**Background**

Joiners and fitters who work in customers' houses carry two saws: one to crosscut trim and studs, one to rip boards. They want a single corded bench saw that does both with one blade: a combination mitre saw. The maker builds bench power tools for the trade and expects to sell 4,000 a year.

**Goals**

- Crosscut 150 x 75 mm square, 100 x 75 mm at 45 degrees of mitre either way, and 150 x 45 mm at 45 degrees of bevel to the left.
- Allow full bevel together with full mitre, either way.
- Find 0, 15, 22.5, 30 and 45 degrees of mitre without measuring.
- Rip boards 40 mm thick into strips up to 120 mm wide, on a surface of at least 400 x 320 mm.
- Hold work 75 mm high without a hand, on either side of the blade.
- Change from one job to the other without tools.
- Run the teeth at 55 m/s or more.

**Constraints**

- Supply: 230 V, single phase, 10 A.
- Fits: standard carbide blades with a 30 mm bore, an extraction hose of 38 mm bore for ripping, and M8 bench bolts.
- Mass at most 22 kg. Base at most 600 mm wide. Crosscutting surface at most 120 mm above the bench, so that offcuts can prop long work.
- 300 N at the edge of either work surface.
- At most 70 N at the handle to lower the saw, which rises again by itself.
- EN 62841-3-11. At rest, a 12 mm probe must not reach the teeth in either job. No restart when power returns; the blade stops within 10 s.
- Dry, dusty rooms.
- Works cost at most 280 euros. Tooling must pay back within two years, and one fitter assembles each saw with hand tools and an arbor press.

## Design

**One blade, two work surfaces**

The crosscut sets the blade. Some drive has to hang below the spindle, and I allow 29 mm. Over 75 mm work the spindle then stands 104 mm above the table, and a cut 150 mm wide needs a radius of √(104² + 75²) = 128 mm, so a 257 mm blade. The common 250 and 254 mm blades fall short, and a 260 mm blade leaves under 2 mm of radius for sharpening and for the teeth to pass below the table. I take 305 mm, a common size for larger mitre saws.

For ripping I weigh a flip-over saw, whose table turns with the head hanging beneath it. With 40 mm of blade above the table, 265 mm hangs below, so the surface stands at least that high above the bench; the brief allows 120 mm. So the crosscutting table stays low, at 100 mm, and a second table rides on top of the head. For ripping, the head is pinned down level and the teeth stand 49.5 mm through the upper table. With a fixed upper table, only a guard that lifts when touched would cover those teeth during mitre cuts. Mine slides up 49.7 mm on two round guides, until its surface is 0.2 mm above the teeth. Hand knobs hold it.

With the head pinned, the blade still reaches below the lower table's surface. A loose plastic cover stands on the turntable, astride the fence, and shuts it in.

**Getting the power past the work**

A two-pole induction motor on the spindle turns at about 2,800 rpm, which gives a 305 mm blade 45 m/s: too slow. It is also heavy. A bought series motor of 2.65 kg turns at 20,600 rpm and draws 2000 / 230 = 8.7 A. One helical stage of 10 and 49 teeth brings that to 4,204 rpm, or 67 m/s, within the blade's 4,500 rpm. The gear's tip radius is 26 mm, its chamber 27 mm and the casing 29.4 mm. With the head right down the spindle is 114.5 mm above the table, so 85 mm work passes with 0.1 mm to spare.

Pinion and gear are hobbed and case-hardened. The spindle runs in sealed ball bearings because of the dust. Two dowels and the motor's spigot line up the bores of cover, arm and motor.

**Turning, leaning and swinging**

The turntable turns on a central shoulder screw. A sprung lever wedges a tapered tooth into notches in the base's rim at the nine common angles, and a threaded rod presses on the base's upper ring to hold any other. A peg in an arc slot stops it at 47 degrees each way.

The bevel axis lies in the table surface, in the blade's plane. If it lay 10 mm lower, the cut would walk 10 mm sideways at 45 degrees. The bracket's round face, 110 mm across, is clamped by a lever. Before bevel cuts the upper table goes right up, and the fence's upper strip slides 85 mm out of the way.

The arm swings on an 18 mm shaft in the bracket. A torsion spring of 7.5 mm wire, 47.5 mm mean diameter and 10.1 turns lifts it. Its rate is E d⁴ / (64 D n), about 370 N mm per degree, so the 43.5 degrees of swing add 16 N m. The fitter winds it by pulling the arm forward, which needs no fixture. A disc spring under the pivot nut adds friction to slow the rise, and a polyurethane ring takes the knock at the top.

In table work, 300 N on the upper table's front edge acts 467 mm from the pivot: 140 N m. The 10 mm lock pin stands 56.5 mm from the pivot and takes 2.5 kN, or 32 MPa in shear. The bracket's neck is the weaker place. I estimate 106 MPa there against a yield of about 160 MPa, with two ribs between its cheeks.

**Keeping fingers and wood in their places**

Links from the bracket turn two lower guards as the head moves. A red lever hooks the front link, and so the head, until it is pressed. Two steel skirts hang from the upper table beside the blade and close the gap that opens as it rises. The riving knife is 2.5 mm thick, between the 2.2 mm blade plate and the 3 mm kerf, and stands 5.5 mm behind the teeth. It carries the top guard with its 38 mm dust port.

The rip fence's bracket has a V tongue, which its knob draws into a groove milled square to the blade. That sets the fence parallel without measuring. A screw clamp on a 14 mm post fits a socket on either side of the blade.

**What 4,000 a year pays for**

Base, fence, turntable, bracket, arm, gear cover and upper table are die-cast in A380 aluminium. Iron, at more than two and a half times the density, would break the 22 kg limit. Casting asks for walls of about 3 mm, draft, ribs in place of thick sections, and 0.6 mm of stock where the base's top, the upper table and the arm's joint faces are milled. To save cost the turntable's top stays as cast.

Guards, covers, handle shells and knobs are injection moulded with walls of about 2.5 mm; the parts round the motor and switch are flame-retardant glass-filled nylon. Links, guard carriers, skirts and knife are laser-cut steel, which spares press tools for so many small shapes; whether such tools would pay back in two years is not worked out. Both fence profiles are extrusions. Shafts and guides are turned from bar.

I buy the motor with its brake winding, the no-volt switch with brake contact, the 10 A breaker, locking plunger, bearings, blade, star knobs and fasteners.

**Building it**

Feet, glide pads and scale go on the base, then turntable, detent lever and lock rod, then the fence. The bracket follows with its shaft pressed in and the spring slipped on. Motor, spindle and gear cover are built into the arm on the bench. The arm goes on the shaft upright, over the slack spring, and is pulled forward; then the up stop is screwed in. Wiring and handle come next, then motor housing, guard carriers, knife and side cover, upper table and top guard. The blade goes in from below, followed by the lower guards and the rip fence.

**Check against the brief**

- Square cut: met, 175 x 85 mm.
- 45 degrees of mitre: met, 120 x 85 mm each way.
- 45 degrees of bevel: met, 175 x 55 mm.
- Bevel and mitre together: **missed** to the right. At full bevel the mitre is free from 47 degrees left to only 15 degrees right, where 55 mm work already touches the side cover. Further round, the cover and then the bracket's barrel meet the left fence. Curing it takes a new bracket, side cover and left fence: will the buyer accept 15 degrees?
- Common mitres: met, nine notches.
- Ripping: met, 49.5 mm high and up to 146 mm wide, on a table 460 mm long and at least 363 mm wide. The fence comes no nearer than 26 mm to the teeth and cannot be angled.
- Work held without a hand: met on the left in upright cuts, where the clamp's foot clears 85 mm work. At full bevel the upper table's left skirt comes down on the clamp's post and knob there, so only the right socket serves: will the buyer accept that, or must the clamp and skirt be redrawn? On the right, to be tested: in square cuts the motor housing comes down into the clamp knob's place, so the clamp's arm has to be swung aside on its post.
- Changeover without tools: met, with a hand-drawn lock pin, hand knobs and a loose cover.
- Tooth speed: 67 m/s at the motor's 20,600 rpm. A series motor slows under load and speeds up without it, so I order it to hold 17,000 rpm at full load, as 55 m/s takes 55 / 67 × 20,600 = 16,900, and with its unloaded speed capped at 22,000 rpm, as the blade allows 4,500 × 4.9 = 22,050. Both ends are to be tested.
- Supply: met when running, 8.7 A. The motor has no soft start, so its starting current is to be tested on a 10 A circuit; if it trips a breaker, a soft starter must be added.
- Blade bore, hose and bench bolts: met, with a 30 mm seat, a port 38 mm outside and holes at least 8.3 mm wide.
- Mass: met, 19.5 kg.
- Base width and surface height: met, 512 and 100 mm.
- 300 N at the edges: strength to be tested. Unbolted, **missed**: the upper table's front edge overhangs the front feet by 182 mm, so 300 N tips the saw with 55 N m, and its weight holds it with less than 191 N × 147 mm = 28 N m, as the lowered head brings the centre of mass ahead of the turntable's axis. The front feet must move forward by more than 54 mm, and outward too, or their legs bar the detent lever at 45 degrees of mitre; weighing the saw will show how far.
- Handle force and self-return: to be tested. I estimate 20 to 30 N upright and up to 57 N at full bevel.
- 12 mm probe: **missed** with the head up, where about 100 mm of teeth lie open between the two lower guards. With the head down, the front guard ends just under the upper table and the rear one at the riving knife, so neither can grow. A third, sliding into the front one, must close the gap, its drive and its clearance from the teeth still to be worked out. Inside the arm's lobe, the 22 mm between the front guard and the arm would let the probe up to more teeth from below, so a floor cast on the arm runs back from its front wall and leaves only 3 mm beside the guard. Whether a slanting probe gets round the guard's front end or the floor's rear end is to be tested, and so is table work.
- No restart: met by the no-volt switch. Stopping time and the rest of the standard, radio interference included, are to be tested.
- Dust, and assembly by one fitter: to be tested.
- Works cost and tooling payback: not costed; both must be worked out from suppliers' prices before release. The laser-cut flats, the as-cast turntable and the bought drive parts serve them.

Some faults and trade-offs remain. Let go from the bottom at full bevel, the head meets its stop hard enough to bring the bracket to its yield, by my estimate, so the manual has it led up by hand. The upper table jams if it is lifted by one edge alone, so its 46 mm guide bores must grow longer, by an amount I have yet to find. Unbolted, the saw can tip if the head is let go from the bottom of a compound cut to the left, so the manual demands the bench bolts. A damper on the arm's rise, its size still to be worked out, must spare the bracket and keep the unbolted saw standing. And a blade change means taking off both lower guards, four screws in all.

The third guard, the moved front feet, the damper and the longer guide bores are not in the model below yet, and I hold its release until they are, the costs are worked out and the buyer has answered on the 15 degrees and the clamp.

design.py (build123d, millimetres) builds the pieces and their assembly, and ends with product, the parts list, where each made piece names the folder of its shop programs. Its other words: bodies: what moves as one, the first standing still; joins: how the copies of a body hold; joints: a tree, each at 0 in the pose drawn; stops: copies that meet at the end of a range; loops: pins that close a linkage; couples: gears, screws, belts and cables; followers: pushed along until they touch; springs: their two ends; cables: drawn only; order: each copy with the way it comes from, and how far; show: about six seconds of the product at work; beside: lies by the product; carries: the load of its use; yearly: how many are made in a year; spec: the ratings, loads, sizes and flows of such a product; lead: screwed in along its way. Part 1 of 4:

FILE: design.py
"""Combination mitre saw with an upper table: 305 mm blade, 230 V, 2000 W."""
from collections import namedtuple
from math import acos, atan, cos, degrees, pi, radians, sin, tan

from build123d import *


# ---- General
DRAFT, WALL, SHELL, STOCK = 1.5, 3.2, 2.5, 0.6  # draft, cast wall, moulded wall, stock on milled faces
PITCH = {3: 0.5, 4: 0.7, 5: 0.8, 6: 1, 8: 1.25, 10: 1.5, 16: 1.5}
X, Y, Z = Vector(1, 0, 0), Vector(0, 1, 0), Vector(0, 0, 1)
CUT, KEEP = Mode.SUBTRACT, Mode.INTERSECT
Bore = namedtuple("Bore", "at along d depth kind", defaults=["drill"])  # kind: drill, ream or tap

# ---- Pose and travel
MITRE, MITRE_MAX, BEVEL_MAX = 22.5, 47, 45
RAISED, SWING, TABLE_LIFT = 40, 43.5, 50
DETENTS = (-45, -30, -22.5, -15, 0, 15, 22.5, 30, 45)

# ---- Base, about the turntable's axis
TOP, SOLE = 100, 12  # work surface; underside of the legs
RING_R, RING_TOP, WELL_R, WELL_Z = 157, 66, 143, 56
RING_DIP, RING_DIP_SPAN = 3.5, (215, 325)  # the ring is sunk where the teeth pass over it
APRON_R, APRON_Z, RIM_Z, NOTCH_W, NOTCH_Z, NOTCH_TAPER = 183, 53, 20, 10, 35, 8
WING = [(120, -52), (150, -52), (198, -94), (230, -98), (252, -85), (256, 32), (243, 60), (120, 60)]
FRONT_LEG = [(186, -70), (188, -140), (232, -166), (248, -150), (251, -70)]
REAR_LEG = [(196, 30), (254, 30), (252, 166), (206, 166)]  # inner side
FEET = [(s * x, y) for s in (-1, 1) for x, y in ((230, -147), (236, 150))]
BENCH_HOLES = [(s * x, y) for s in (-1, 1) for x, y in ((201, -125), (222, 112))]
SOCKET = (220, -103)
WING_DIMPLES = [(166 + 15 * i + 7.5 * (j % 2), -9 - 13 * j) for j, row in enumerate((range(5), range(5), range(1, 5), range(1, 3))) for i in row]
PADS_R, PAD_ANGLES = 149.5, (-30, 50, 130, 210)
PEG_R, PEG_D = 100, 7  # mitre stop: a peg in an arc slot
SCALE_R, SCALE_T, POINTER_ANGLE = (160, 179), 0.8, -16

# ---- Fence and work clamp
FENCE_L, FENCE_R, FENCE_GAP, FENCE_LOW, FENCE_HIGH = -252, 256, 15, 130, 158
FENCE_BACK, FLANGE_Z, SEAT_Z, BOW_R, BOW_Z = 25.2, 105, 108, 52, 123
FENCE_SCREWS = [(x, 36) for x in (-206, -162, 162, 206)]  # each side of the clamp's sockets
STRIP_SCREWS, STRIP_Z, STRIP_T, STRIP_SLIDE, STRIP_END, STRIP_MITRE = (-235, -152), 123.5, 2.8, 85, -13, 58
STRIP_SLOT = 7.4, STRIP_SCREWS[0] + 0.7, STRIP_SCREWS[1] + STRIP_SLIDE - 0.2  # width, from, to
STRIP_SECTION = [(0, FENCE_LOW), (FENCE_BACK, FENCE_LOW), (FENCE_BACK, 114), (FENCE_BACK + STRIP_T, 114), (FENCE_BACK + STRIP_T, FENCE_LOW + 3), (4, FENCE_LOW + 3), (4, FENCE_HIGH), (0, FENCE_HIGH)]
RULE_Z, TICK_DEPTH = 127, 0.3
RULE = [(x, -(10 if x % 30 == 0 else 7 if x % 10 == 0 else 4)) for x in range(30, 251, 5)]  # millimetres: place, length
RULE += [(k * 25.4 / 4, 18 if k % 8 == 4 else 13 if k % 4 == 0 else 8 if k % 2 == 0 else 5) for k in range(5, 40)]  # quarter inches
POST, POST_D, POST_TOP, POST_SCREW_Z = (-184, 43), 14, 268, 110
CLAMP_REACH, CLAMP_Z, CLAMP_H, FOOT_Z, FOOT_D, FOOT_H, FOOT_T, CLAMP_KNOB_Z = 73, 211, 22, 155, 52, 10, 2.5, 270

# ---- Turntable, at zero mitre
TURN_R, SKIRT_Z, NOSE_Y, HUB_Z = 153, 68, -237, 60
TONGUE = [(-36, -125), (-20.5, NOSE_Y), (20.5, NOSE_Y), (36, -125)]
TURN_DIMPLES = [(44 + 14.5 * i + 7.25 * (j % 2), -14 - 13 * j) for j, row in enumerate((range(6), range(5), range(6), range(5), range(5), range(1, 4), range(2, 3))) for i in row]
INSERT_Y, INSERT_W, INSERT_T, INSERT_SCREWS = (-226, 20), 24, 3, (-216, 12)
INSERT_END = INSERT_Y[1] - 0.5  # short of its recess, which leaves room for the gate's stub
LOCK_Z, LOCK_KNOB, LOCK_ROD, LOCK_GRIP, LOCK_TIP = 61, 72, 165, 69, 1.15 - RING_R  # the knob's length, the rod's, and how far the knob covers it
FORK_Y, FORK_Z = (-193.4, -189), LOCK_Z - 4  # a wall across the tongue, clear of the teeth
DETENT_PIN, DETENT_SPRING, DETENT_LIFT, EAR_X = (-208, 50), (-232.8, 41, 53), 11, (17, 22.5)
DOME_R, DOME_Y, BEVEL_Y, CLAMP_R = 55, 136, 165, 38
DOME_RIB, RIB_BOSSES = [(49, -48), (53.5, -48), (53.5, 160), (49, 160)], [(49, -42), (49, 46.5), (53.5, 56)]  # the bosses fill the sharp corners where ribs cross
STOP_Y, STOPS = 147, ((22, 153, 162.35), (-42, 142, 151.25))  # bevel stop screws: x, top of the boss, top of the head

# ---- Bevel bracket and head pivot
PIVOT, BARREL_R, BARREL_X, WEB_X, SHAFT_D = (138, 214), 34, (-45, 30.5), (-34.5, -26.5), 18
DISC_T, LUG_X, LINK_R, LOCK_PIN, LOCK_PIN_D, LOCK_PIN_TRAVEL = 7, 20.5, 56, (22, 52), 10, 8
LOCK_HOLE_D = 10.5  # the head's spring takes up the lock pin's play
NECK_RIBS_X, NECK_RIB_T = (-18, 4), 4  # between the cheeks, from the disc's rim to the barrel
DEPTH_SCREW = (22, 126, 171)
COIL_R, COIL_WIRE, COIL_PITCH, COIL_TURN, COIL_LEG, COIL_X = 23.75, 7.5, 8.4, 3650, 24, -21.5
BUFFER_D, BUFFER_BORE, BUFFER_W = 29, 12.6, 8  # a ring stretched over the up stop's head
PIVOT_WASHER, PIVOT_PRELOAD = (13, 37, 3), 0.6  # the seat of the disc spring

# ---- Head, about its pivot with the upper table level; x = 0 is the blade
SPINDLE, BLADE_D, BLADE_T, BLADE_BORE, TEETH, FLANGE_D = (-237, 15), 305, 2.2, 30, 60, 58
MODULE, PINION_Z, GEAR_Z, HELIX, SHIFT, TOPPING, BACKLASH = 1, 10, 49, 15, 0.3, 0.1, 0.06
PINION_R, GEAR_R = (MODULE * z / 2 / cos(radians(HELIX)) for z in (PINION_Z, GEAR_Z))
MOTOR = (SPINDLE[0], SPINDLE[1] + PINION_R + GEAR_R)
ARM_X, ARM_BACK, BEAM_X, HUB_X, MOTOR_X, HOUSING_END = 31, 35, 68, 78, 95, 232
HUB_END, BEARING_X, GEAR_X, TAIL_X, NEEDLE_X = 7.5, 11.3, (34, 46), 48.5, (24, 33)
HEADROOM, GEAR_ROOM = 29.4, 54  # nothing hangs lower under the spindle, so that 85 mm work passes; the gear's chamber
CORNERS = [(MOTOR[0] + a * 47.5, MOTOR[1] + b * 47.5) for a in (-1, 1) for b in (-1, 1)]
MOTOR_SCREWS = [(MOTOR[0] + a * 36.5, MOTOR[1] + b * 9.5) for a in (-1, 1) for b in (-1, 1)]
DOWELS, PILOT_D = [(MOTOR[0] + a * 48, MOTOR[1]) for a in (-1, 1)], 24  # they hold the gear cover's and the motor's bearings in line with the arm's
DOWEL_SLOT = 4.02, (DOWELS[1][0] - 0.5, MOTOR[1]), (DOWELS[1][0] + 0.5, MOTOR[1])  # in the gear cover: the rear dowel only keeps it from turning
LEDGE_X, LEDGE_Y, LEDGE_Z = 14.5, (-410, -87), (99, 102.2)  # reaches over to the right skirt
ARM = [(30, 14), (38, 57), (28, 69), (-30, 96), (-70, 96), (-82, LEDGE_Z[1]), (-415, LEDGE_Z[1]), (-421, 85), (-412, 72), (-412, 20), (-407, -30), (-392, -74), (-354, -74), (-347, -8), (-120, -8), (-44, -51), (-26, -49), (-10, -20)]
KNIFE_SCREWS, KNIFE_T, KNIFE_GAP, KNIFE_SLIDE = ((-80, 86), (-60, 86)), 2.5, 5.5, 3
GUIDES, GUIDE_X, GUIDE_D, GUIDE_Z, GUIDE_KNOB_Z = (-130, -312), 50, 16, (51, 97), 74
PEGS, GRIP_Z = ((-350, 72), (-398, 57)), 28  # the handle's pegs: y, end
COVER_X, COVER_EDGE, LIP_X, COVER_SEAT, COVER_EYE, COVER_ARC, COVER_R = -24, 14, -14, -8, (SPINDLE[0], -2), (-247, 42), 184
COVER_SCREWS, COVER_SLOT = ((-39, 86), (-412, 84), (-391, -56)), 1  # the rear hole is a slot, which takes up the moulding's scatter
COVER = [(-1, 25), (24, 55), (27, 70), (20, 80), (-22, 80), (-28, 96), (-440, 96), (-440, -78), (-348, -78), (-343, -66), (-348, 0), (-128, 0), (-117, -21), (-15, -21)]
COVER_RIB = (-409, 77), (-409, 38), (-405.3, -16)  # it meets the arm's front wall and keeps fingers from the teeth
COVER_PANEL = [(-4, 40), (20, 60), (16, 75), (-150, 76), (-168, 90), (-204, 90), (-175, 28), (-173, 2), (-120, 2), (-112, -15), (-42, -15), (-44, 14), (-24, 38)]
GUARD_R, GUARD_SCREW_R, CARRIERS_X = (115, 161), 124, (12, 14.2)
Guard = namedtuple("Guard", "sides span rake screws seat")  # left and right; from, to, the end's rake and screws in degrees; x of its carrier
FRONT_GUARD, REAR_GUARD = Guard((-11, 9), (210, 277.5), 12, (232, 252), CARRIERS_X[1]), Guard((-9.5, 9), (314, 354), 0, (321, 341), CARRIERS_X[0])  # screwed on, so that they come off for a blade change
CRANK, REAR_CRANK, LINK_X, REAR_LINK_X, LINK_T, LINK_Z = (36, 122), (85, 312), 17.5, 14.5, 2.5, 54  # a link from the bracket turns each guard
LATCH_PIN, LATCH_X, LATCH_SPRING, LATCH_TURN, LATCH_TIP, HOOK_Y = (-385, 64), (16.5, 22.5), (-350, 79, 99.2), 11, (-443, -15), -324.5
LATCH_MID = sum(LATCH_X) / 2
GRIP_Y, LEG_X, TIP_Y, HANDLE_BACK, CORD_Y = -411, (203, 233), -436, -292, -312
LEG_MID, LEG_RIBS = sum(LEG_X) / 2, (-332, -366, -400)
HANDLE_SCREWS = [(LEG_MID, LEG_RIBS[0]), (LEG_MID, LEG_RIBS[1]), (185, GRIP_Y), (80, -308), (184, -323)]  # none within 25 of the switch's tabs
PEG_SCREW_X, LEADS_X, BREAKER, CORD_CLIP = 48.5, 107, (152, -320, GRIP_Z + 28 - SHELL), (BEAM_X, -91, 34)
CAPACITOR_X, CAPACITOR = 150, (14.5, 18, 8.5)  # it lies in the grip, across the motor's supply

# ---- Upper table
DECK, DECK_RIM, DECK_RIB = 118, 97, 103
DECK_OUTLINE = [(-125, -7), (-125, -160), (-142, -160), (-142, -248), (-125, -274), (-125, -447), (238, -447), (238, -7)]
DECK_FRONT, RIBS_X, RIBS_Y = -467, (-125, -75, -22, 30, 96, 167, 238), (-447, -418, -345, -270, -195, -120, -60, -7)
BLADE_SLOT = 11, (-2, -358), (-2, -54)  # wider on the left, where the blade comes off its spindle
Skirt = namedtuple("Skirt", "x side y z flange screws")  # inner face, -1 on the left, from and to, bottom and top, width
LEFT_SKIRT = Skirt(-14.8, -1, (-396, -50), (52, 102), 22, [(-30, y) for y in (-385, -275, -205, -105)])
RIGHT_SKIRT = Skirt(11.5, 1, (-398, -90), (56, 106.5), 15.5, [(21, y) for y in (-385, -305, -170, -105)])
SKIRT_T, SKIRT_BEND, SKIRT_HOLE, SKIRT_RETURN = 1.2, 1.2, 4.5, 25.5
RIP_Y, RIP_X, RIP_Z, RIP_BOLT, RIP_SLOT, RIP_ENDS = -432, (50, 84), DECK + 0.2, 126, (102, 226), (-532, -112)
RIP_SLOT_W, RIP_V, RIP_V_FROM, RIP_FLOOR = 7, 3.5, 66, DECK - 8  # a 90 degree groove, square to the blade, in which the fence's tongue seats
RIP_SECTION = [(RIP_X[0], RIP_Z), (72, RIP_Z), (72, RIP_Z + 5), (77, RIP_Z + 5), (77, RIP_Z), (RIP_X[1], RIP_Z), (RIP_X[1], 152), (RIP_X[0] + 5, 178), (RIP_X[0], 178)]
RIP_RIB = 77, 138  # screws go into this rib inside the section
RIP_SCREWS = [(y, RIP_RIB[1]) for y in (-478, -404)]
HOOD_PIN, HOOD_HUB, HOOD_W, HOOD_LIFT, HOOD_PLAY = (-99, 211), 28, 15, 25, 0.3
HOOD = [(-83, 231), (-83, 196), (-158, 186), (-158, 158), (-366, DECK - 0.2), (-443, 178), (-396, 202), (-255, 191), (-215, 197)]  # the work lifts it by the ramp; the sole rises behind, so it rides on its nose
FLAP_PIN, FLAP_X, FLAP_T, FLAP_LIFT = (-366, 138), HOOD_W + 0.2, 3, 15  # a flap on each side trails on the work and covers the rear teeth
FLAP_SHOULDER = 40  # guard and flaps turn on shoulder screws ISO 7379 6 x 30 and 6 x 40
PORT, PORT_D = ((-214, 186), (-140, 266)), 38
PORT_LAND = -154, 278  # y, z of a flat on the port's rim, for the gate
HOOD_SCREWS = ((-150, 199), (-290, 180), (-400, 183))


# ---- Sketches and features used throughout
def polar(r, angle, centre=(0, 0)):
    return centre[0] + r * cos(radians(angle)), centre[1] + r * sin(radians(angle))


def poly(points, r=0):
    with BuildSketch() as s:
        Polygon(*points, align=None)
        if r:
            fillet(s.vertices(), r)
    return s.sketch


def rect(u0, u1, v0, v1, r=0):
    return poly([(u0, v0), (u1, v0), (u1, v1), (u0, v1)], r)


def discs(d, *centres):
    with BuildSketch() as s:
        with Locations(*(centres or [(0, 0)])):
            Circle(d / 2)
    return s.sketch


def bar(width, *points):
    """A strip with round ends through the points."""
    with BuildSketch() as s:
        for a, b in zip(points, points[1:]):
            SlotCenterPoint(((a[0] + b[0]) / 2, (a[1] + b[1]) / 2), b, width)
    return s.sketch


def sector(r0, r1, a0, a1, centre=(0, 0)):
    with BuildSketch() as s:
        with BuildLine():
            inner, outer = CenterArc(centre, r0, a0, a1 - a0), CenterArc(centre, r1, a0, a1 - a0)
            Line(inner @ 0, outer @ 0)
            Line(inner @ 1, outer @ 1)
        make_face()
    return s.sketch


def arc_slot(r, width, a0, a1, centre=(0, 0)):
    return sector(r - width / 2, r + width / 2, a0, a1, centre) + discs(width, polar(r, a0, centre), polar(r, a1, centre))


def inset(outline, by, r=0):
    with BuildSketch() as s:
        add(outline)
        if by:
            offset(amount=-by, kind=Kind.INTERSECTION)
        if r:
            fillet(s.vertices(), r)
    return s.sketch


def prism(outline, axis, start, end, taper=0, r=0):
    """The outline, in (y, z), (x, z) or (x, y), drawn along the axis. It narrows by the taper, and r rounds its far edge."""
    plane = {"x": Plane.YZ.offset(start), "y": Plane.XZ.offset(-start), "z": Plane.XY.offset(start)}[axis]
    solids = []
    for face in outline.faces():
        with BuildPart() as p:
            extrude(face, abs(end - start), dir=Z)
            if taper:
                draft(p.faces().sort_by(Axis.Z)[1:-1], Plane.XY, taper)
            if r:
                fillet(p.edges().group_by(Axis.Z)[-1], r)
        solids += p.solids()
    return plane * Part([s if (end > start) != (axis == "y") else s.mirror(Plane.XY) for s in solids])


def pad(outline, axis, start, end, taper=DRAFT, r=0):
    add(prism(outline, axis, start, end, taper, r))


def pocket(outline, axis, start, end, taper=DRAFT, r=0):
    add(prism(outline, axis, start, end, taper, r), mode=CUT)


def both_ways(outline, axis, middle, half, taper=1):
    """A pad that narrows to each side of the parting."""
    for side in (-1, 1):
        pad(outline, axis, middle, middle + side * half, taper)


def turned(profile, angle=360):
    """A profile of (radius, z) revolved about z."""
    with BuildPart() as p:
        with BuildSketch(Plane.XZ):
            Polygon(*profile, align=None)
        revolve(axis=Axis.Z, revolution_arc=angle)
    return p.part


def steps(start, *sizes, bore=0, edge=0):
    """The profile of a round piece from z = start; each size is (diameter, z at its end), and edge chamfers both ends."""
    ends = [start] + [z for _, z in sizes]
    outside = [(d / 2, z) for (d, _), a, b in zip(sizes, ends, ends[1:]) for z in (a, b)]
    outside = [(r, z + (0 < abs(r - before) < 0.1)) for (before, _), (r, z) in zip(outside[:1] + outside, outside)]  # a slight step is a lead-in
    if edge:
        (r0, z0), (r1, z1) = outside[0], outside[-1]
        outside = [(r0 - edge, z0), (r0, z0 + edge), *outside[1:-1], (r1, z1 - edge), (r1 - edge, z1)]
    return [(bore / 2, start), *outside, (bore / 2, ends[-1])]


def plate(outline, thickness):
    """A piece cut from sheet."""
    with BuildPart() as p:
        add(outline)
        extrude(amount=thickness, dir=Z)
    return p.part


def stepped(start, *sizes, bore=0):
    return turned(steps(start, *sizes, bore=bore))


def facing(at, way):
    return Plane(origin=at, z_dir=way).location


def along_x(centre, x=0):
    return Plane.YZ.location * Pos(*centre, x)


def head_on(hole, lift=0):
    """The place of a screw whose head stands this far above the hole's mouth."""
    return facing(Vector(hole.at) - hole.along * lift, -hole.along)


def drilled(hole):
    """Diameter and full depth of the drill that makes or starts the hole."""
    if hole.kind == "tap":
        return round(hole.d - PITCH[hole.d] + 0.01, 1), hole.depth + 2 * PITCH[hole.d]
    return hole.d - (hole.kind == "ream") * (0.5 if hole.d > 13 else 0.3), hole.depth


def drill(holes):
    tools = []
    for hole in holes:
        d, depth = drilled(hole)
        wall = [(hole.d / 2, hole.depth), (d / 2, hole.depth)][:("drill", "ream", "tap").index(hole.kind)]
        tools.append(facing(hole.at, hole.along) * turned([(0, -1), (hole.d / 2, -1), *wall, (d / 2, depth), (0, depth + 0.3 * d)]))
    add(tools, mode=CUT)


def finished(blank, holes, top=None):
    """A casting or moulding after drilling, with its top milled down to z = top."""
    with BuildPart() as p:
        add(blank)
        if top:
            split(bisect_by=Plane.XY.offset(top), keep=Keep.BOTTOM)
        drill(holes)
    return p.part


def mirrored(points):
    return [(-x, y) for x, y in points]


def in_head(y, z, tilt):
    """An offset from the pivot, as the head sees it when raised by tilt."""
    return polar(y, tilt, polar(z, tilt + 90))


# ---- Base
ROD_HOLES = [Bore((s * 254, y, 75), X * -s, 10, 9) for s in (-1, 1) for y in (-68, 15)]
FOOT_HOLES = [Bore((*p, SOLE), Z, 5, 9.5, "tap") for p in FEET]
FENCE_THREADS = [Bore((*p, TOP), -Z, 8, 19, "tap") for p in FENCE_SCREWS]
PAD_HOLES = [Bore((*polar(PADS_R, a), RING_TOP), -Z, 4, 4) for a in PAD_ANGLES]
GATE_Y = 18, 66  # a rib that feeds the casting from its middle
GATE_RIB = rect(-3, 3, *GATE_Y, 2)
BASE_HOLES = ROD_HOLES + FOOT_HOLES + FENCE_THREADS + PAD_HOLES + [Bore((0, 0, HUB_Z), -Z, 10, 21, "ream")]


def base_body(wall=0):
    """The base's outside or, with a wall, the room under it."""
    with BuildPart() as p:
        for side in (list, mirrored):
            pad(inset(poly(side(WING), 12), wall), "z", SOLE, TOP + STOCK - wall * 1.3, 3)
            pad(inset(poly(side(FRONT_LEG), 9), wall), "z", SOLE, 28 - wall, 3)
            pad(inset(poly(side(REAR_LEG), 14), wall), "z", SOLE, 36 - wall, 3)
            pad(bar(30 - 2 * wall, *side([SOCKET, (SOCKET[0], SOCKET[1] + 22)])), "z", SOLE, 70 - wall)
        pocket(discs(2 * (RING_R + wall)), "z", TOP + STOCK, RING_TOP - wall)
        pad(discs(2 * (RING_R - wall)), "z", SOLE, RING_TOP - wall)
        pad(discs(2 * (APRON_R - wall)) & rect(-200, 200, -200, -30), "z", SOLE, APRON_Z - wall)
        pocket(discs(2 * (WELL_R + wall)), "z", RING_TOP, WELL_Z - wall, 3)
        pocket(inset(sector(WELL_R - 5, TURN_R, *RING_DIP_SPAN), -wall), "z", RING_TOP, RING_TOP - RING_DIP - wall, 5)
    return p.part

def base_casting():
    with BuildPart() as room:
        add(base_body(WALL))
        pocket(discs(11.6, *FEET), "z", 40, SOLE, 1.5)
        pocket(discs(16, *FENCE_SCREWS), "z", TOP, TOP - 27, 2)
        for side in (list, mirrored):  # ribs that take the work clamp's pull
            (x0, y), (x1, _) = FENCE_SCREWS[2:]
            pocket(bar(3.6, *side([(x0, y), (260, y)])) + bar(3.6, *side([(x1, y), (x1, 60)])), "z", TOP, TOP - 24, 1.2)
        pocket(discs(24), "z", WELL_Z, HUB_Z - 19.7, 2)
        for a in range(0, 180, 30):  # ribs under the well
            if a != 90:
                pocket(Rot(Z=a) * rect(-156, 156, -1.7, 1.7), "z", RING_TOP, HUB_Z - 18, 1.2)
    with BuildPart() as p:
        add(base_body())
        add(room.part, mode=CUT)
        pad(discs(24), "z", WELL_Z - 1, HUB_Z - 0.5, 3)
        pocket(discs(9.4), "z", HUB_Z - 20, HUB_Z, 1)
        pocket(poly([(-176, -200), (176, -200), (176, -76), (149, -52), (149, 200), (-149, 200), (-149, -52), (-176, -76)]), "z", SOLE, RIM_Z, 3)
        for s in (-1, 1):  # hand holds under the wings
            pocket(rect(s * 240, s * 270, -45, 46), "z", SOLE, 30 + WALL, 12)
        pad(inset(GATE_RIB, -0.7), "z", WELL_Z - 1, SOLE, 0.93)
        for a in DETENTS:
            pocket(Rot(Z=a) * rect(-NOTCH_W / 2, NOTCH_W / 2, -190, -170), "z", RIM_Z, NOTCH_Z, NOTCH_TAPER)
        pocket(arc_slot(PEG_R, PEG_D + 0.6, 90 - MITRE_MAX + 0.15, 90 + MITRE_MAX - 0.15), "z", WELL_Z - 16, WELL_Z + 1, 0.6)
        pocket(discs(9.2, *BENCH_HOLES), "z", SOLE, 37, 1)
        pocket(discs(6.5, *FENCE_SCREWS), "z", TOP + STOCK, TOP - 21, 2)
        pocket(discs(3.9, *FEET), "z", SOLE, SOLE + 12, 2)
        pocket(discs(12.4, SOCKET, *mirrored([SOCKET])), "z", 65, 71, 3)
        pocket(discs(10, *WING_DIMPLES, *mirrored(WING_DIMPLES)), "z", TOP + STOCK, TOP - 1.2, 15)
        pocket(discs(12, (214, -76), (-214, -76)), "z", TOP + STOCK, TOP - 1.2, 15)
    return p.part


def make_base():
    return finished(base_casting(), BASE_HOLES, TOP)


def make_glide_pad():  # the turntable keeps it in its hole
    return turned([(0, -3.6), (1.8, -3.6), (1.9, 0), (5.5, 0), (5.5, SKIRT_Z - RING_TOP), (0, SKIRT_Z - RING_TOP)])


def scale_ticks():
    """The mitre scale's ticks, one a degree, as pairs of points."""
    return [(polar(SCALE_R[0] + 1, a), polar(SCALE_R[0] + (18 if k % 15 == 0 else 15 if k % 5 == 0 else 12), a)) for k in range(-45, 46) for a in [k + POINTER_ANGLE - 90]]


def scale_outline():
    return sector(*SCALE_R, POINTER_ANGLE - 137, POINTER_ANGLE - 43)


def make_mitre_scale():  # flat, on a level shoulder
    with BuildPart() as p:
        pad(scale_outline(), "z", 0, SCALE_T, 0)
        with BuildSketch(Plane.XY.offset(SCALE_T)):
            add([bar(0.15, *tick) for tick in scale_ticks()])
        extrude(amount=-TICK_DEPTH, mode=CUT)
    return p.part


# ---- Fence and work clamp
POSTS, POST_BOSS = [POST, *mirrored([POST])], 14.5
STRIP_THREADS = [Bore((x, FENCE_BACK, STRIP_Z), -Y, d, 10, "tap") for x, d in zip(STRIP_SCREWS, (6, 5))]
POST_THREADS = [Bore((x, y + POST_BOSS, POST_SCREW_Z), -Y, 6, 11, "tap") for x, y in POSTS]
FENCE_HOLES = [Bore((*p, SEAT_Z), -Z, 9, 9) for p in FENCE_SCREWS] + [Bore((*p, FENCE_LOW), -Z, POST_D, 31, "ream") for p in POSTS] + STRIP_THREADS + POST_THREADS


def fence_casting():
    with BuildPart() as p:
        pad(poly([(FENCE_L, -1.3), (-17, -1.3), (-24, 6), (-72, 6), (-72, FENCE_BACK + 0.35), (FENCE_L, FENCE_BACK + 0.35)]), "z", TOP, FENCE_LOW)
        pocket(poly([(-69, FENCE_LOW), (-10, TOP - 2), (-10, FENCE_LOW)]), "y", -5, 10, 0)
        pad(poly([(FENCE_GAP - 1, -1.8), (FENCE_R + 1, -1.8), (FENCE_R + 1, 5.2), (FENCE_GAP + 5, 5.2), (FENCE_GAP - 1, 1)]), "z", TOP, FENCE_HIGH, 1)
        pad(rect(FENCE_L + 2, -FENCE_L - 2, 3, 53, 10) + sector(1, BOW_R + 18, 5, 175) - discs(2 * BOW_R + 2), "z", TOP, FLANGE_Z, 3)  # flange
        pad(sector(BOW_R, BOW_R + 6, 3, 177), "z", TOP, BOW_Z)
        for x in (75, 130, -POST[0], 240):  # gussets
            add(prism(rect(x - 2.5, x + 2.5, 2, 45), "z", TOP, FENCE_HIGH, 1) & prism(poly([(0, TOP), (42, TOP), (0, FENCE_HIGH - 4)]), "x", x - 5, x + 5))
        for x, y in POSTS:
            pad(bar(22.6, (x, y), (x, y + POST_BOSS - 10.9)), "z", TOP, FENCE_LOW)
            pad(rect(x - 31, x + 31, FENCE_BACK - 3, y + 3, 2), "z", TOP + 1, SEAT_Z, 3)
        pad(rect(POST[0] - 2.5, POST[0] + 2.5, FENCE_BACK - 2, POST[1] - 9), "z", FLANGE_Z, 113)  # a web under the strip's lip
        for x0, x1 in ((FENCE_L + 3.6, -190), (-187, -123), (-120, -75.6)):
            pocket(rect(x0, x1, 2.4, FENCE_BACK - 6.4, 1.5), "z", TOP, FENCE_LOW - WALL, 1.5)
        pocket(discs(13.2, *POSTS), "z", FENCE_LOW, TOP, 1)
        pocket(discs(8.4, *FENCE_SCREWS), "z", SEAT_Z, TOP, 2)
        pocket(discs(2 * TURN_R + 4), "z", TOP, TOP + 0.5, 10)  # clears the turntable
    return p.part


def rule_ticks():
    return [((x, RULE_Z + 0.5 * length / abs(length)), (x, RULE_Z + length)) for x, length in RULE] + [((RULE[0][0], RULE_Z), (250, RULE_Z))]


def make_fence():
    with BuildPart() as p:
        add(finished(fence_casting(), FENCE_HOLES))
        split(bisect_by=Plane.XZ, keep=Keep.BOTTOM)
        add([prism(bar(2 * TICK_DEPTH, *tick), "y", 0, TICK_DEPTH - 0.02, 45) for tick in rule_ticks()], mode=CUT)
    return p.part


def make_fence_strip():
    with BuildPart() as p:
        pad(poly(STRIP_SECTION), "x", FENCE_L, STRIP_END, 0)
        split(bisect_by=Plane((STRIP_END, 0, 0), z_dir=polar(1, STRIP_MITRE)), keep=Keep.BOTTOM)
        pocket(bar(STRIP_SLOT[0], *[(x, STRIP_Z) for x in STRIP_SLOT[1:]]), "y", FENCE_BACK, FENCE_BACK + STRIP_T, 0)  # it slides out of the way of bevel cuts
    return p.part


POST_GROOVE = 11.9, POST_SCREW_Z - TOP - 3.5, POST_SCREW_Z - TOP + 3.5  # for the wing screw's tip: diameter, from, to
POST_PROFILE = steps(0, (POST_D - 0.1, POST_GROOVE[1]), POST_GROOVE[::2], (POST_D - 0.1, POST_TOP - TOP), edge=1)
CLAMP_W, CLAMP_ENDS = 20, (-CLAMP_REACH - 9, 17)
CLAMP_ARM_HOLES = [Bore((0, 0, CLAMP_H / 2), -Z, POST_D, CLAMP_H + 1, "ream"), Bore((0, -CLAMP_REACH, CLAMP_H / 2), -Z, 10, CLAMP_H + 3, "tap"), Bore((0, CLAMP_ENDS[1], 0), -Y, 6, 13, "tap")]
KNOB_DEPTH, KNOB_PARTING = 14, 10
CLAMP_SCREW_TOP = CLAMP_KNOB_Z + KNOB_DEPTH - FOOT_Z - FOOT_H
FOOT_EYE, FOOT_GROOVE = 6.4, (5, -FOOT_T - 1, -FOOT_T - 0.2)  # for an E-clip DIN 6799 5
CLAMP_SCREW_PROFILE = steps(-FOOT_T - 3, (6, FOOT_GROOVE[1]), FOOT_GROOVE[::2], (6, 0))[:-1] + steps(0, (10, CLAMP_SCREW_TOP), edge=1)[1:]


def make_clamp_post():  # from hardened and tempered bar
    return turned(POST_PROFILE)


def make_clamp_arm():
    with BuildPart() as p:
        pad(rect(-CLAMP_W / 2, CLAMP_W / 2, -CLAMP_H / 2, CLAMP_H / 2, 2), "y", *CLAMP_ENDS, 0)
        drill(CLAMP_ARM_HOLES)
    return p.part


def make_clamp_screw():
    return turned(CLAMP_SCREW_PROFILE)


def foot_dish(lift):
    """The solid under the clamp foot's lower (0) or upper (FOOT_T) face."""
    with BuildPart() as p:
        with BuildSketch(Plane.XZ) as s:
            shift = lift / 3
            Polygon((0, -10), (45, -10), (45, lift), (19 + shift, lift), (9 + shift, FOOT_H - FOOT_T + lift), (0, FOOT_H - FOOT_T + lift), align=None)
            fillet([v for v in s.vertices() if 8 < v.X < 12], 4 + lift)
            fillet([v for v in s.vertices() if 18 < v.X < 22], 5 - lift)
        revolve(axis=Axis.Z)
    return p.part


def make_clamp_foot():
    with BuildPart() as p:
        add(foot_dish(FOOT_T))
        add(foot_dish(0), mode=CUT)
        Cylinder(FOOT_D / 2, 40, mode=KEEP)
        Cylinder(FOOT_EYE / 2, 40, mode=CUT)
    return p.part


def make_clamp_knob():
    with BuildPart() as p:
        pad(discs(18), "z", KNOB_PARTING, 0, 5)
        pad(discs(18), "z", KNOB_PARTING, KNOB_DEPTH + 3, 8, 2)
        for a in (0, 90):
            wings = Rot(Z=a) * bar(5, (-26, 0), (26, 0))
            pad(wings, "z", KNOB_PARTING, 19, 2)
            add(prism(wings, "z", KNOB_PARTING, 3, 4) & turned([(0, 2), (8, 2), (30, KNOB_PARTING), (0, KNOB_PARTING)]))
        add(Pos(Z=KNOB_DEPTH - CLAMP_SCREW_TOP) * make_clamp_screw(), mode=CUT)
    return p.part


# ---- Turntable
POINTER_AT, POINTER_T = polar(162, POINTER_ANGLE - 90), 1
INSERT_THREADS = [Bore((0, y, TOP - INSERT_T), -Z, 4, 9, "tap") for y in INSERT_SCREWS]
BEVEL_THREADS = [Bore((0, BEVEL_Y, TOP), -Y, 10, 19, "tap"), Bore((0, BEVEL_Y, TOP + CLAMP_R), -Y, 10, 29, "tap")]
STOP_THREADS = [Bore((x, STOP_Y, z), -Z, 6, 23, "tap") for x, z, _ in STOPS]
BLADE_WAY = rect(-10, 10.5, -208, 4, 3)
HUB_THREAD, POINTER_THREAD = Bore((0, 0, HUB_Z), Z, 8, 15.5, "tap"), Bore((*POINTER_AT, 58), Z, 3, 7, "tap")
DETENT_HOLES = [Bore((-EAR_X[1], *DETENT_PIN), X, 8.7, 6), Bore((EAR_X[1], *DETENT_PIN), -X, 5, 8, "tap")]  # the pin's head passes the left ear and takes up the lever's side play
TURNTABLE_HOLES = [HUB_THREAD, POINTER_THREAD, *INSERT_THREADS, *BEVEL_THREADS, *STOP_THREADS, Bore((0, NOSE_Y, LOCK_Z), Y, 8, 13, "tap"), *DETENT_HOLES]


def turntable_body(wall=0):
    with BuildPart() as p:
        pad(discs(2 * (TURN_R - wall)) - rect(-DOME_R - 2, DOME_R + 2, DOME_Y if wall else 200, 210) + inset(poly(TONGUE, 7), wall), "z", SKIRT_Z, TOP - wall * 1.2)
    return p.part


def dome_pocket():
    """The room behind the bevel face."""
    with BuildPart() as p:
        pad((discs(2 * DOME_R - 9, (0, TOP)) & rect(-60, 60, TOP, 200)) + rect(4.5 - DOME_R, DOME_R - 4.5, SKIRT_Z + 4, TOP), "y", BEVEL_Y, DOME_Y + 6, 2)
        pad(discs(2 * DOME_R - 30, (0, TOP)) & rect(-60, 60, SKIRT_Z + 5, 200), "y", DOME_Y + 6, DOME_Y + 1.5, 10)
        pocket(discs(18.5, (0, TOP), (0, TOP + CLAMP_R)) + rect(-2.6, 2.6, SKIRT_Z, 170), "y", DOME_Y, BEVEL_Y, 2)
        pad(discs(8.2, (0, TOP), (0, TOP + CLAMP_R)), "y", BEVEL_Y, DOME_Y + 1.5, 1)
    return p.part


def turntable_casting():
    with BuildPart() as room:
        add(turntable_body(WALL))
        pocket(discs(20), "z", TOP, HUB_Z, 1.5)
        pocket(discs(9.6, *[(0, y) for y in INSERT_SCREWS]), "z", TOP, TOP - 17, 2)
        pocket(rect(-17.5, 17.5, NOSE_Y, INSERT_Y[1] + 4) + rect(-30, 30, NOSE_Y, -215), "z", TOP, TOP - INSERT_T - WALL, 5)
        for a in (0, 45, 90, 135, 180, 222, 318):  # ribs
            pocket(Rot(Z=a) * rect(5 if a <= 180 else 45, 160, -1.7, 1.7), "z", TOP, SKIRT_Z + 6, 1.2)
        for side in (list, mirrored):  # ribs that carry the dome's side walls, and so the head, into the table
            pocket(poly(side(DOME_RIB)) + discs(6.5, *side(RIB_BOSSES)), "z", TOP, SKIRT_Z + 1, 1.2)
    with BuildPart() as dome:
        with BuildSketch(Plane.XY.offset(TOP)):
            Polygon((0, DOME_Y - 4), (DOME_R - 12, DOME_Y - 2), (DOME_R, DOME_Y + 8), (DOME_R, BEVEL_Y), (0, BEVEL_Y), align=None)
        revolve(axis=Axis((0, 0, TOP), -Y), revolution_arc=180)
        pad(rect(-DOME_R - 1, DOME_R + 1, DOME_Y + 0.5, 170), "z", SKIRT_Z, TOP)
        for x, z, _ in STOPS:
            pad(discs(13, (x, STOP_Y)), "z", z - 22, z)
        pad(rect(38, 41, BEVEL_Y - 8, 170), "z", TOP + 34, TOP + 43, 5)  # index for the bevel scale
        split(bisect_by=Plane.XZ.offset(-BEVEL_Y), keep=Keep.TOP)
    with BuildPart() as p:
        add(turntable_body())
        add(room.part, mode=CUT)
        add(dome.part)
        add(dome_pocket(), mode=CUT)
        for x, z, _ in STOPS:
            pocket(discs(4.7, (x, STOP_Y)), "z", z, z - 5, 2)
        pad(discs(18.32), "z", SKIRT_Z, HUB_Z, 1.5)
        pad(discs(PEG_D + 1.6, (0, PEG_R)), "z", TOP - 2, WELL_Z - WALL, 1)
        x = DOME_RIB[0][0] + 1  # a web across the peg, from rib to rib, takes the knock at the mitre's ends
        web = poly([(-x, TOP), (-x, SKIRT_Z + 12), (-PEG_D / 2, WELL_Z + 2), (PEG_D / 2, WELL_Z + 2), (x, SKIRT_Z + 12), (x, TOP)])
        add(prism(rect(-x, x, PEG_R - 2.2, PEG_R + 2.2), "z", TOP - 2, WELL_Z, 1.2) & prism(web, "y", PEG_R - 5, PEG_R + 5))
        pad(bar(7.8, POINTER_AT, polar(TURN_R + 1, POINTER_ANGLE - 90)), "z", SKIRT_Z, TOP - 2)
        pad(discs(7.8, POINTER_AT), "z", SKIRT_Z, POINTER_THREAD.at[2], 2)
        pad(rect(-10, 10, NOSE_Y, NOSE_Y + 8.4, 2), "z", SKIRT_Z, DETENT_SPRING[2], 1.5)  # nut for the lock rod
        pad(rect(-10.3, 10.3, NOSE_Y + 1, NOSE_Y + 8.7, 2), "z", TOP - 2, SKIRT_Z, 0.5)
        pad(rect(-13, 13, NOSE_Y - 0.3, NOSE_Y + 1), "z", SKIRT_Z, SKIRT_Z + 6, 0)  # land for the gate
        add(prism(rect(-35, 35, *FORK_Y), "z", TOP - 2, SKIRT_Z, 0.6) & turntable_body(1))
        for x in ((-9, -4.05), (4.05, 25)):  # a fork that guides the lock rod near its tip
            pad(rect(*x, FORK_Y[0] + 0.4, FORK_Y[1] - 0.4), "z", SKIRT_Z, FORK_Z, 0.6)
        pad(rect(-14.4, -11, FORK_Y[1] - 1, -150), "z", TOP - INSERT_T, SKIRT_Z, 1)  # a rib keeps fingers from the teeth on the left
        pad(bar(2.8, (25.2, FORK_Y[1] - 2), (27.2, -177)), "z", SKIRT_Z, FORK_Z, 1)  # and a lip on the right, where the blade leans in bevel cuts
        pad(discs(5, (0, DETENT_SPRING[0])), "z", DETENT_SPRING[2], DETENT_SPRING[2] - 3, 5)
        y = DETENT_PIN[0]
        ear = discs(16, DETENT_PIN) + poly([polar(8, -6, DETENT_PIN), (y + 10, SKIRT_Z), (y - 10, SKIRT_Z), polar(8, 186, DETENT_PIN)])
        for s in (-1, 1):
            add(prism(ear, "x", s * 10, s * 30) & prism(rect(s * EAR_X[0], s * EAR_X[1], y - 15, y + 15), "z", SKIRT_Z, 35, 0.8))
            add(prism(rect(s * (EAR_X[0] - 0.4), s * 30, y - 10.4, y + 10.4), "z", TOP - 2, SKIRT_Z, 0.75) & turntable_body(1))
        pocket(rect(-INSERT_W / 2 - 0.3, INSERT_W / 2 + 0.3, INSERT_Y[0] - 0.3, INSERT_Y[1] + 0.3, 3), "z", TOP, TOP - INSERT_T, 2)
        pocket(BLADE_WAY, "z", TOP - INSERT_T, TOP - 14, 2)
        pocket(discs(10.2, *TURN_DIMPLES, *mirrored(TURN_DIMPLES)), "z", TOP, TOP - 1.2, 15)
        pocket(discs(6.6), "z", HUB_Z, HUB_Z + 23, 1.5)
    return p.part


def make_turntable():  # its top stays as cast
    return finished(turntable_casting(), TURNTABLE_HOLES)


def make_kerf_insert():
    with BuildPart() as p:
        pad(rect(-INSERT_W / 2, INSERT_W / 2, INSERT_Y[0], INSERT_END, 3), "z", TOP - 0.1, TOP - INSERT_T, 1)
        pocket(rect(-2.6, 6, -204, 4, 2), "z", TOP, TOP - INSERT_T, 1)
        for y in INSERT_SCREWS:
            add(Pos(0, y, TOP - 0.1) * turned([(0, 0), (4.6, 0), (2.2, -2.4), (2.25, -3), (0, -3)]), mode=CUT)
    return p.part


def pointer_outline():
    return poly([(-4.5, 4), (-4.5, -2.5), (-0.4, -7), (0.4, -7), (4.5, -2.5), (4.5, 4)], 0.5) - discs(3.4)


def make_pointer():
    return plate(pointer_outline(), POINTER_T)


LOCK_THREAD = 92  # from the tip; the other end is knurled for the knob


def make_lock_rod():
    return turned([(0, -LOCK_ROD), (4, -LOCK_ROD), (4, -0.8), (3.2, 0), (0, 0)])


def make_lock_knob():
    length = LOCK_KNOB
    with BuildPart() as p:
        pad(discs(35), "z", 0, length, 0.8, 3.5)
        for a in range(0, 360, 60):  # finger flutes
            add(Rot(Z=a) * Pos(25, 0, 0) * turned([(0, -1), (8.3, -1), (9, length + 1), (0, length + 1)]), mode=CUT)
        pocket(discs(28), "z", 0, length - SHELL, 0.8)
        pad(discs(14.5), "z", length - 1, 0, 0.6)
        for a in range(0, 360, 120):
            pad(Rot(Z=a) * rect(5, 15.2, -1.3, 1.3), "z", length - 1, 2, 0.5)
        pocket(discs(8), "z", 0, LOCK_GRIP, 0)
    return p.part


DETENT_HUB = EAR_X[0] + 0.15
DETENT_BORE = Bore((-DETENT_HUB, *DETENT_PIN), X, 5.1, 35)


def detent_moulding():
    (y, z), half = DETENT_PIN, EAR_X[0] - 0.3
    heel = discs(13, DETENT_PIN) + poly([(y + 6, z), (y + 12, 34), (-188, 34), (-190, 4), (-218, 4), (-219, 41), (y - 6, z)])  # just clear of the bench; it lands if the saw tips forward
    with BuildPart() as p:
        both_ways(bar(4, (y - 8, z - 7), (-224, 39), (-237, 39), (-250, 31.5), (-268, 27), (-279, 25)), "x", 0, 14, 1)
        both_ways(heel, "x", 0, half, 1)
        tooth = prism(rect(-NOTCH_W / 2, NOTCH_W / 2, -195, -170), "z", RIM_Z - 0.1, NOTCH_Z, NOTCH_TAPER)  # it wedges in the notch
        for side in (-1, 1):
            add(prism(poly([(-190, RIM_Z), (-178, RIM_Z), (-178, RIM_Z + 4), (-190, RIM_Z + 4)]), "x", 0, side * NOTCH_W, 2) & tooth)
        pocket(poly([(-191, 31), (-193, 7), (-215, 7), (-216, 40), (y - 4, z - 5), (y + 4.5, z - 5), (y + 9.5, 31)], 1.2), "x", half, 3 - half, 1)
        pad(discs(5, (0, DETENT_SPRING[0])), "z", DETENT_SPRING[1] - 1, DETENT_SPRING[1] + 3.9, 5)
        for side in (-1, 1):
            pad(discs(9, DETENT_PIN), "x", side * half, side * DETENT_HUB, 3)
            pocket(discs(4.7, DETENT_PIN), "x", side * DETENT_HUB, 0, 0.6)
    return p.part


def make_detent_lever():
    return finished(detent_moulding(), [DETENT_BORE])


# ---- Bevel bracket
LINK_THREAD = Bore((LUG_X, PIVOT[0], PIVOT[1] + LINK_R), X, 5, 12, "tap")
LOCK_HOLE = PIVOT[0] + LOCK_PIN[0], PIVOT[1] + LOCK_PIN[1]
DEPTH_THREAD = Bore(DEPTH_SCREW, Y, 6, 14, "tap")
BRACKET_HOLES = [Bore((WEB_X[0], *PIVOT), X, SHAFT_D, 66, "ream"), Bore((0, BEVEL_Y, TOP), Y, 12, 21, "ream"), LINK_THREAD, DEPTH_THREAD, Bore((BARREL_X[1], *LOCK_HOLE), -X, LOCK_HOLE_D, 11)]
TOWER_FRONT = [(BEVEL_Y, TOP - 30), (BEVEL_Y, TOP + 57), (156, 172), (PIVOT[0], PIVOT[1] - BARREL_R + 0.3), (PIVOT[0], PIVOT[1] + BARREL_R - 1)]

LUG_CORES = discs(3.9, LINK_THREAD.at[1:]) + discs(9.4, LOCK_HOLE) + Pos(*PIVOT) * (poly([(-5.2, 35), (6.5, 35), (6.5, 49.5), (-5.2, 49.5)], 2) + poly([(10.5, 33.5), (28, 21), (29, 42), (10.5, 43)], 2) + bar(4, (9.5, 50), (9.5, 57)))
SPRING_ROOM = discs(59, PIVOT) + rect(PIVOT[0] + 17, PIVOT[0] + 28.7, PIVOT[1] - COIL_LEG - 2, PIVOT[1])


def bracket_casting():
    y, z = PIVOT
    side = poly([*TOWER_FRONT, (158, 240), (174, 218), (186, 182), (188, 142), (179, 128), (179, TOP - 30)])
    hollow = poly([(BEVEL_Y + DISC_T, 0), (BEVEL_Y + DISC_T, TOP + 52), (BEVEL_Y + 3, TOP + 59), (158.5, 175), (147, z - 32.4), (y + 17, z - 29.5), (y + 33, z - 29.3), (y + 33, z + 10), (200, z + 10), (200, 0)])
    lug = poly([(y - 9, z + 40), (y - 24, z + 21), (y + 31, z + 5), (y + 33.5, z + 55), (y + 27, z + 63), (y + 6, z + LINK_R + 8), (y - 5.5, z + LINK_R + 8), (y - 9, z + LINK_R + 3)], 3)  # for link and lock pin
    ribs = discs(2 * DOME_R, (0, TOP)) + [rect(x - NECK_RIB_T / 2, x + NECK_RIB_T / 2, TOP, z + 20) for x in NECK_RIBS_X]
    with BuildPart() as ear:
        both_ways(rect(LUG_X, BARREL_X[1], z, z + 70), "y", y, 35, 0.6)
        add(prism(lug, "x", 0, 50), mode=KEEP)
        pocket(LUG_CORES, "x", BARREL_X[1], LUG_X + 2, 3)
    with BuildPart() as p:
        pad(rect(BARREL_X[0] + 0.3, BARREL_X[1] - 0.3, TOP - 30, 260), "y", y, 195, 1)
        add(prism(side, "x", -50, 50), mode=KEEP)
        pad(discs(2 * DOME_R, (0, TOP)), "y", BEVEL_Y, BEVEL_Y + 15)
        pad(sector(DOME_R - 3, 72, -5, 50, (0, TOP)), "y", BEVEL_Y, BEVEL_Y + 4, 3)
        pad(poly([(10, TOP + 62), (28, TOP + 62), (28, TOP + 84), (-12, TOP + 84)]), "y", BEVEL_Y, DEPTH_SCREW[1])  # lug for the stops
        pocket(poly([(11.5, TOP + 65.5), (17, TOP + 65.5), (17, TOP + 76), (25, TOP + 76), (25, TOP + 80.5), (-3.5, TOP + 80.5)], 1), "y", DEPTH_SCREW[1], y + 6, 1.5)
        pocket(discs(4.8, DEPTH_SCREW[::2]), "y", DEPTH_SCREW[1], DEPTH_SCREW[1] + 18, 1.5)
        pad(discs(2 * BARREL_R, PIVOT), "x", *BARREL_X, 0)
        add(ear.part)
        add(prism(rect(BARREL_X[0] + 4, BARREL_X[1] - 4, TOP + 41, z + 10) - ribs + discs(2 * DOME_R - 9, (0, TOP)), "y", 195, y, 1) & prism(hollow, "x", -60, 60), mode=CUT)
        add(prism(rect(BARREL_X[0] + 4, WEB_X[1] - 3, z - 34, z - 5), "y", 195, y + 12, 1) - prism(discs(2 * BARREL_R - 2, PIVOT), "x", -60, 60), mode=CUT)
        pocket(poly([(11.5, TOP + 65.5), (24.5, TOP + 65.5), (24.5, TOP + 82.5), (8, TOP + 82.5), (8, TOP + 69)], 1.5), "y", BEVEL_Y + 5, y + 10, 2)
        pad(discs(23, (0, TOP)), "y", BEVEL_Y + DISC_T, BEVEL_Y + 19.8, 2)
        pocket(discs(11.4, (0, TOP)), "y", BEVEL_Y + 20, BEVEL_Y, 1)
        pocket(arc_slot(CLAMP_R, 11.4, 88 - BEVEL_MAX, 92, (0, TOP)), "y", BEVEL_Y + DISC_T, BEVEL_Y, 3)
        pocket(SPRING_ROOM, "x", BARREL_X[1], WEB_X[1], 1.2)
        pad(discs(30, PIVOT), "x", WEB_X[1], BARREL_X[1], 1.2)
        pocket(discs(17.2, PIVOT), "x", BARREL_X[1], 0, 1.2)
        pocket(discs(17.2, PIVOT), "x", WEB_X[0], 0, 1.2)
        pocket(discs(59, PIVOT), "x", BARREL_X[0], WEB_X[0], 2)
        for a in range(0, BEVEL_MAX + 1, 5):
            pocket(bar(1, polar(DOME_R + 3, a, (0, TOP)), polar(69 if a % 15 == 0 else 64, a, (0, TOP))), "y", BEVEL_Y, BEVEL_Y + 0.4, 20)
    return p.part


def make_bevel_bracket():
    return finished(bracket_casting(), BRACKET_HOLES)


SHAFT_THREAD, SHAFT_RELIEF = (12, 1.75), (9.4, HUB_X - 2, HUB_X + 1)  # the shoulder stays short of the washer, so the lock nut sets the disc spring, and with it the friction that brakes the head's rise
CAP_FLOOR, SHAFT_SEAT = WEB_X[0] - 2.2, WEB_X[0] + 25  # the seat is knurled
SHAFT_PROFILE = steps(CAP_FLOOR - 4.5, (26, CAP_FLOOR), (23, WEB_X[0]), (SHAFT_D + 0.04, SHAFT_SEAT), (SHAFT_D - 0.03, SHAFT_RELIEF[1]), SHAFT_RELIEF[::2], (SHAFT_THREAD[0], HUB_X + 21), edge=1.2)


def make_pivot_shaft():
    return turned(SHAFT_PROFILE)


def make_pivot_cap():
    with BuildPart() as p:
        pad(discs(58.6), "z", BARREL_X[0], WEB_X[0], 2)
        pocket(discs(54.2), "z", BARREL_X[0], CAP_FLOOR, 2)
        pad(discs(32), "z", WEB_X[0], BARREL_X[0] + 3, 3)
        for a in range(15, 375, 72):
            pad(Rot(Z=a) * rect(14, 27.5, -0.9, 0.9), "z", WEB_X[0], BARREL_X[0] + 1, 1)
        pocket(discs(27.6), "z", BARREL_X[0], CAP_FLOOR, 3)  # the shaft's head keeps it in
        pocket(discs(23.4), "z", CAP_FLOOR, WEB_X[0], 0)
    return p.part


def coil_path():
    coil = Edge.make_helix(COIL_PITCH, COIL_PITCH * COIL_TURN / 360, COIL_R)
    return [Edge.make_line(coil @ 0 - Y * COIL_LEG, coil @ 0), coil, Edge.make_line(coil @ 1, coil @ 1 + polar(COIL_LEG, COIL_TURN + 90))]


def make_head_spring():
    first, coil, last = coil_path()
    with BuildPart() as p:
        with BuildSketch(Plane(coil @ 0, z_dir=coil % 0)):
            Circle(COIL_WIRE / 2)
        sweep(path=coil, is_frenet=True)
        for end, way in zip(p.faces().filter_by(GeomType.PLANE).sort_by(Axis.Z), (-(first % 0), last % 0)):
            extrude(end, COIL_LEG, dir=way)
    return p.part


# ---- Arm and drive
LINK_ENDS = in_head(0, LINK_R, RAISED), polar(*CRANK, SPINDLE), polar(*REAR_CRANK, SPINDLE)
UP_STOP, DEPTH_STOP = in_head(-9 - BUFFER_D / 2, 53, RAISED), in_head(-34, DEPTH_SCREW[2] - PIVOT[1], RAISED - SWING)
GEAR_COVER_THREADS = [Bore((ARM_X, *p), X, 5, 12, "tap") for p in CORNERS]
HOUSING_THREADS = [Bore((MOTOR_X, *p), -X, 5, 12, "tap") for p in CORNERS]
MOTOR_HOLES = [Bore((MOTOR_X - 4, *p), X, 5.5, 5) for p in MOTOR_SCREWS]
KNIFE_THREADS = [Bore((KNIFE_T / 2, *p), X, 6, 12, "tap") for p in KNIFE_SCREWS]
COVER_THREADS = [Bore((COVER_SEAT, *p), X, 4, 11, "tap") for p in COVER_SCREWS]
GUIDE_THREADS = [Bore((GUIDE_X + 20, y, GUIDE_KNOB_Z), -X, 6, 15, "tap") for y in GUIDES]
LATCH_THREAD, EARTH_THREAD = Bore((LATCH_X[1] + 0.2, *LATCH_PIN), X, 8, 19, "tap"), Bore((PEGS[0][1], PEGS[0][0], GRIP_Z), -X, 4, 10, "tap")
PLUNGER_THREAD, CLIP_THREAD = Bore((ARM_X + 26, *LOCK_PIN), -X, 16, 30, "tap"), Bore((*CORD_CLIP[:2], CORD_CLIP[2] - 12), -X, 4, 10, "tap")
UP_THREAD = Bore((ARM_X, *UP_STOP), X, 8, 18, "tap")  # its screw goes in once the spring is wound
KNIFE_SEAT, DOWEL_HOLES = discs(12.6, *KNIFE_SCREWS) + bar(4.5, *KNIFE_SCREWS), [Bore((ARM_X, *p), X, 3.8, 11) for p in DOWELS]
TAIL_D, TAIL_W = 22, 8  # seat H7 for a bearing 608
DOWEL_DEPTH, HOLD_DOWN = 9.5, (-76, 2)  # the hole by which it is held for milling
ARM_HOLES = [*GEAR_COVER_THREADS, *HOUSING_THREADS, *MOTOR_HOLES, *KNIFE_THREADS, *COVER_THREADS, LATCH_THREAD, EARTH_THREAD, PLUNGER_THREAD,
             UP_THREAD, Bore((HUB_X, 0, 0), -X, SHAFT_D, HUB_X - ARM_X + 1, "ream"),
             *[Bore((PEG_SCREW_X, y, GRIP_Z - 8), Z, 4.5, 17) for y, _ in PEGS], CLIP_THREAD, Bore((GUIDE_X, GUIDES[0], GUIDE_Z[1]), -Z, GUIDE_D, 47, "ream"),
             Bore((GUIDE_X + 0.25, GUIDES[1], GUIDE_Z[1]), -Z, GUIDE_D + 0.5, 47), *GUIDE_THREADS]  # wide, so the guides can't bind; its knob presses the guide to the true side


def gear_case():
    return rect(MOTOR[0] - 53, MOTOR[0] + 53, MOTOR[1] - 53, MOTOR[1] + 53, 5.5) + discs(2 * HEADROOM, SPINDLE)


def handle_pegs(play=0):
    with BuildPart() as p:
        for y, end in PEGS:
            pad(discs(16 + play, (y, GRIP_Z)), "x", ARM_BACK, end + play)
    return p.part
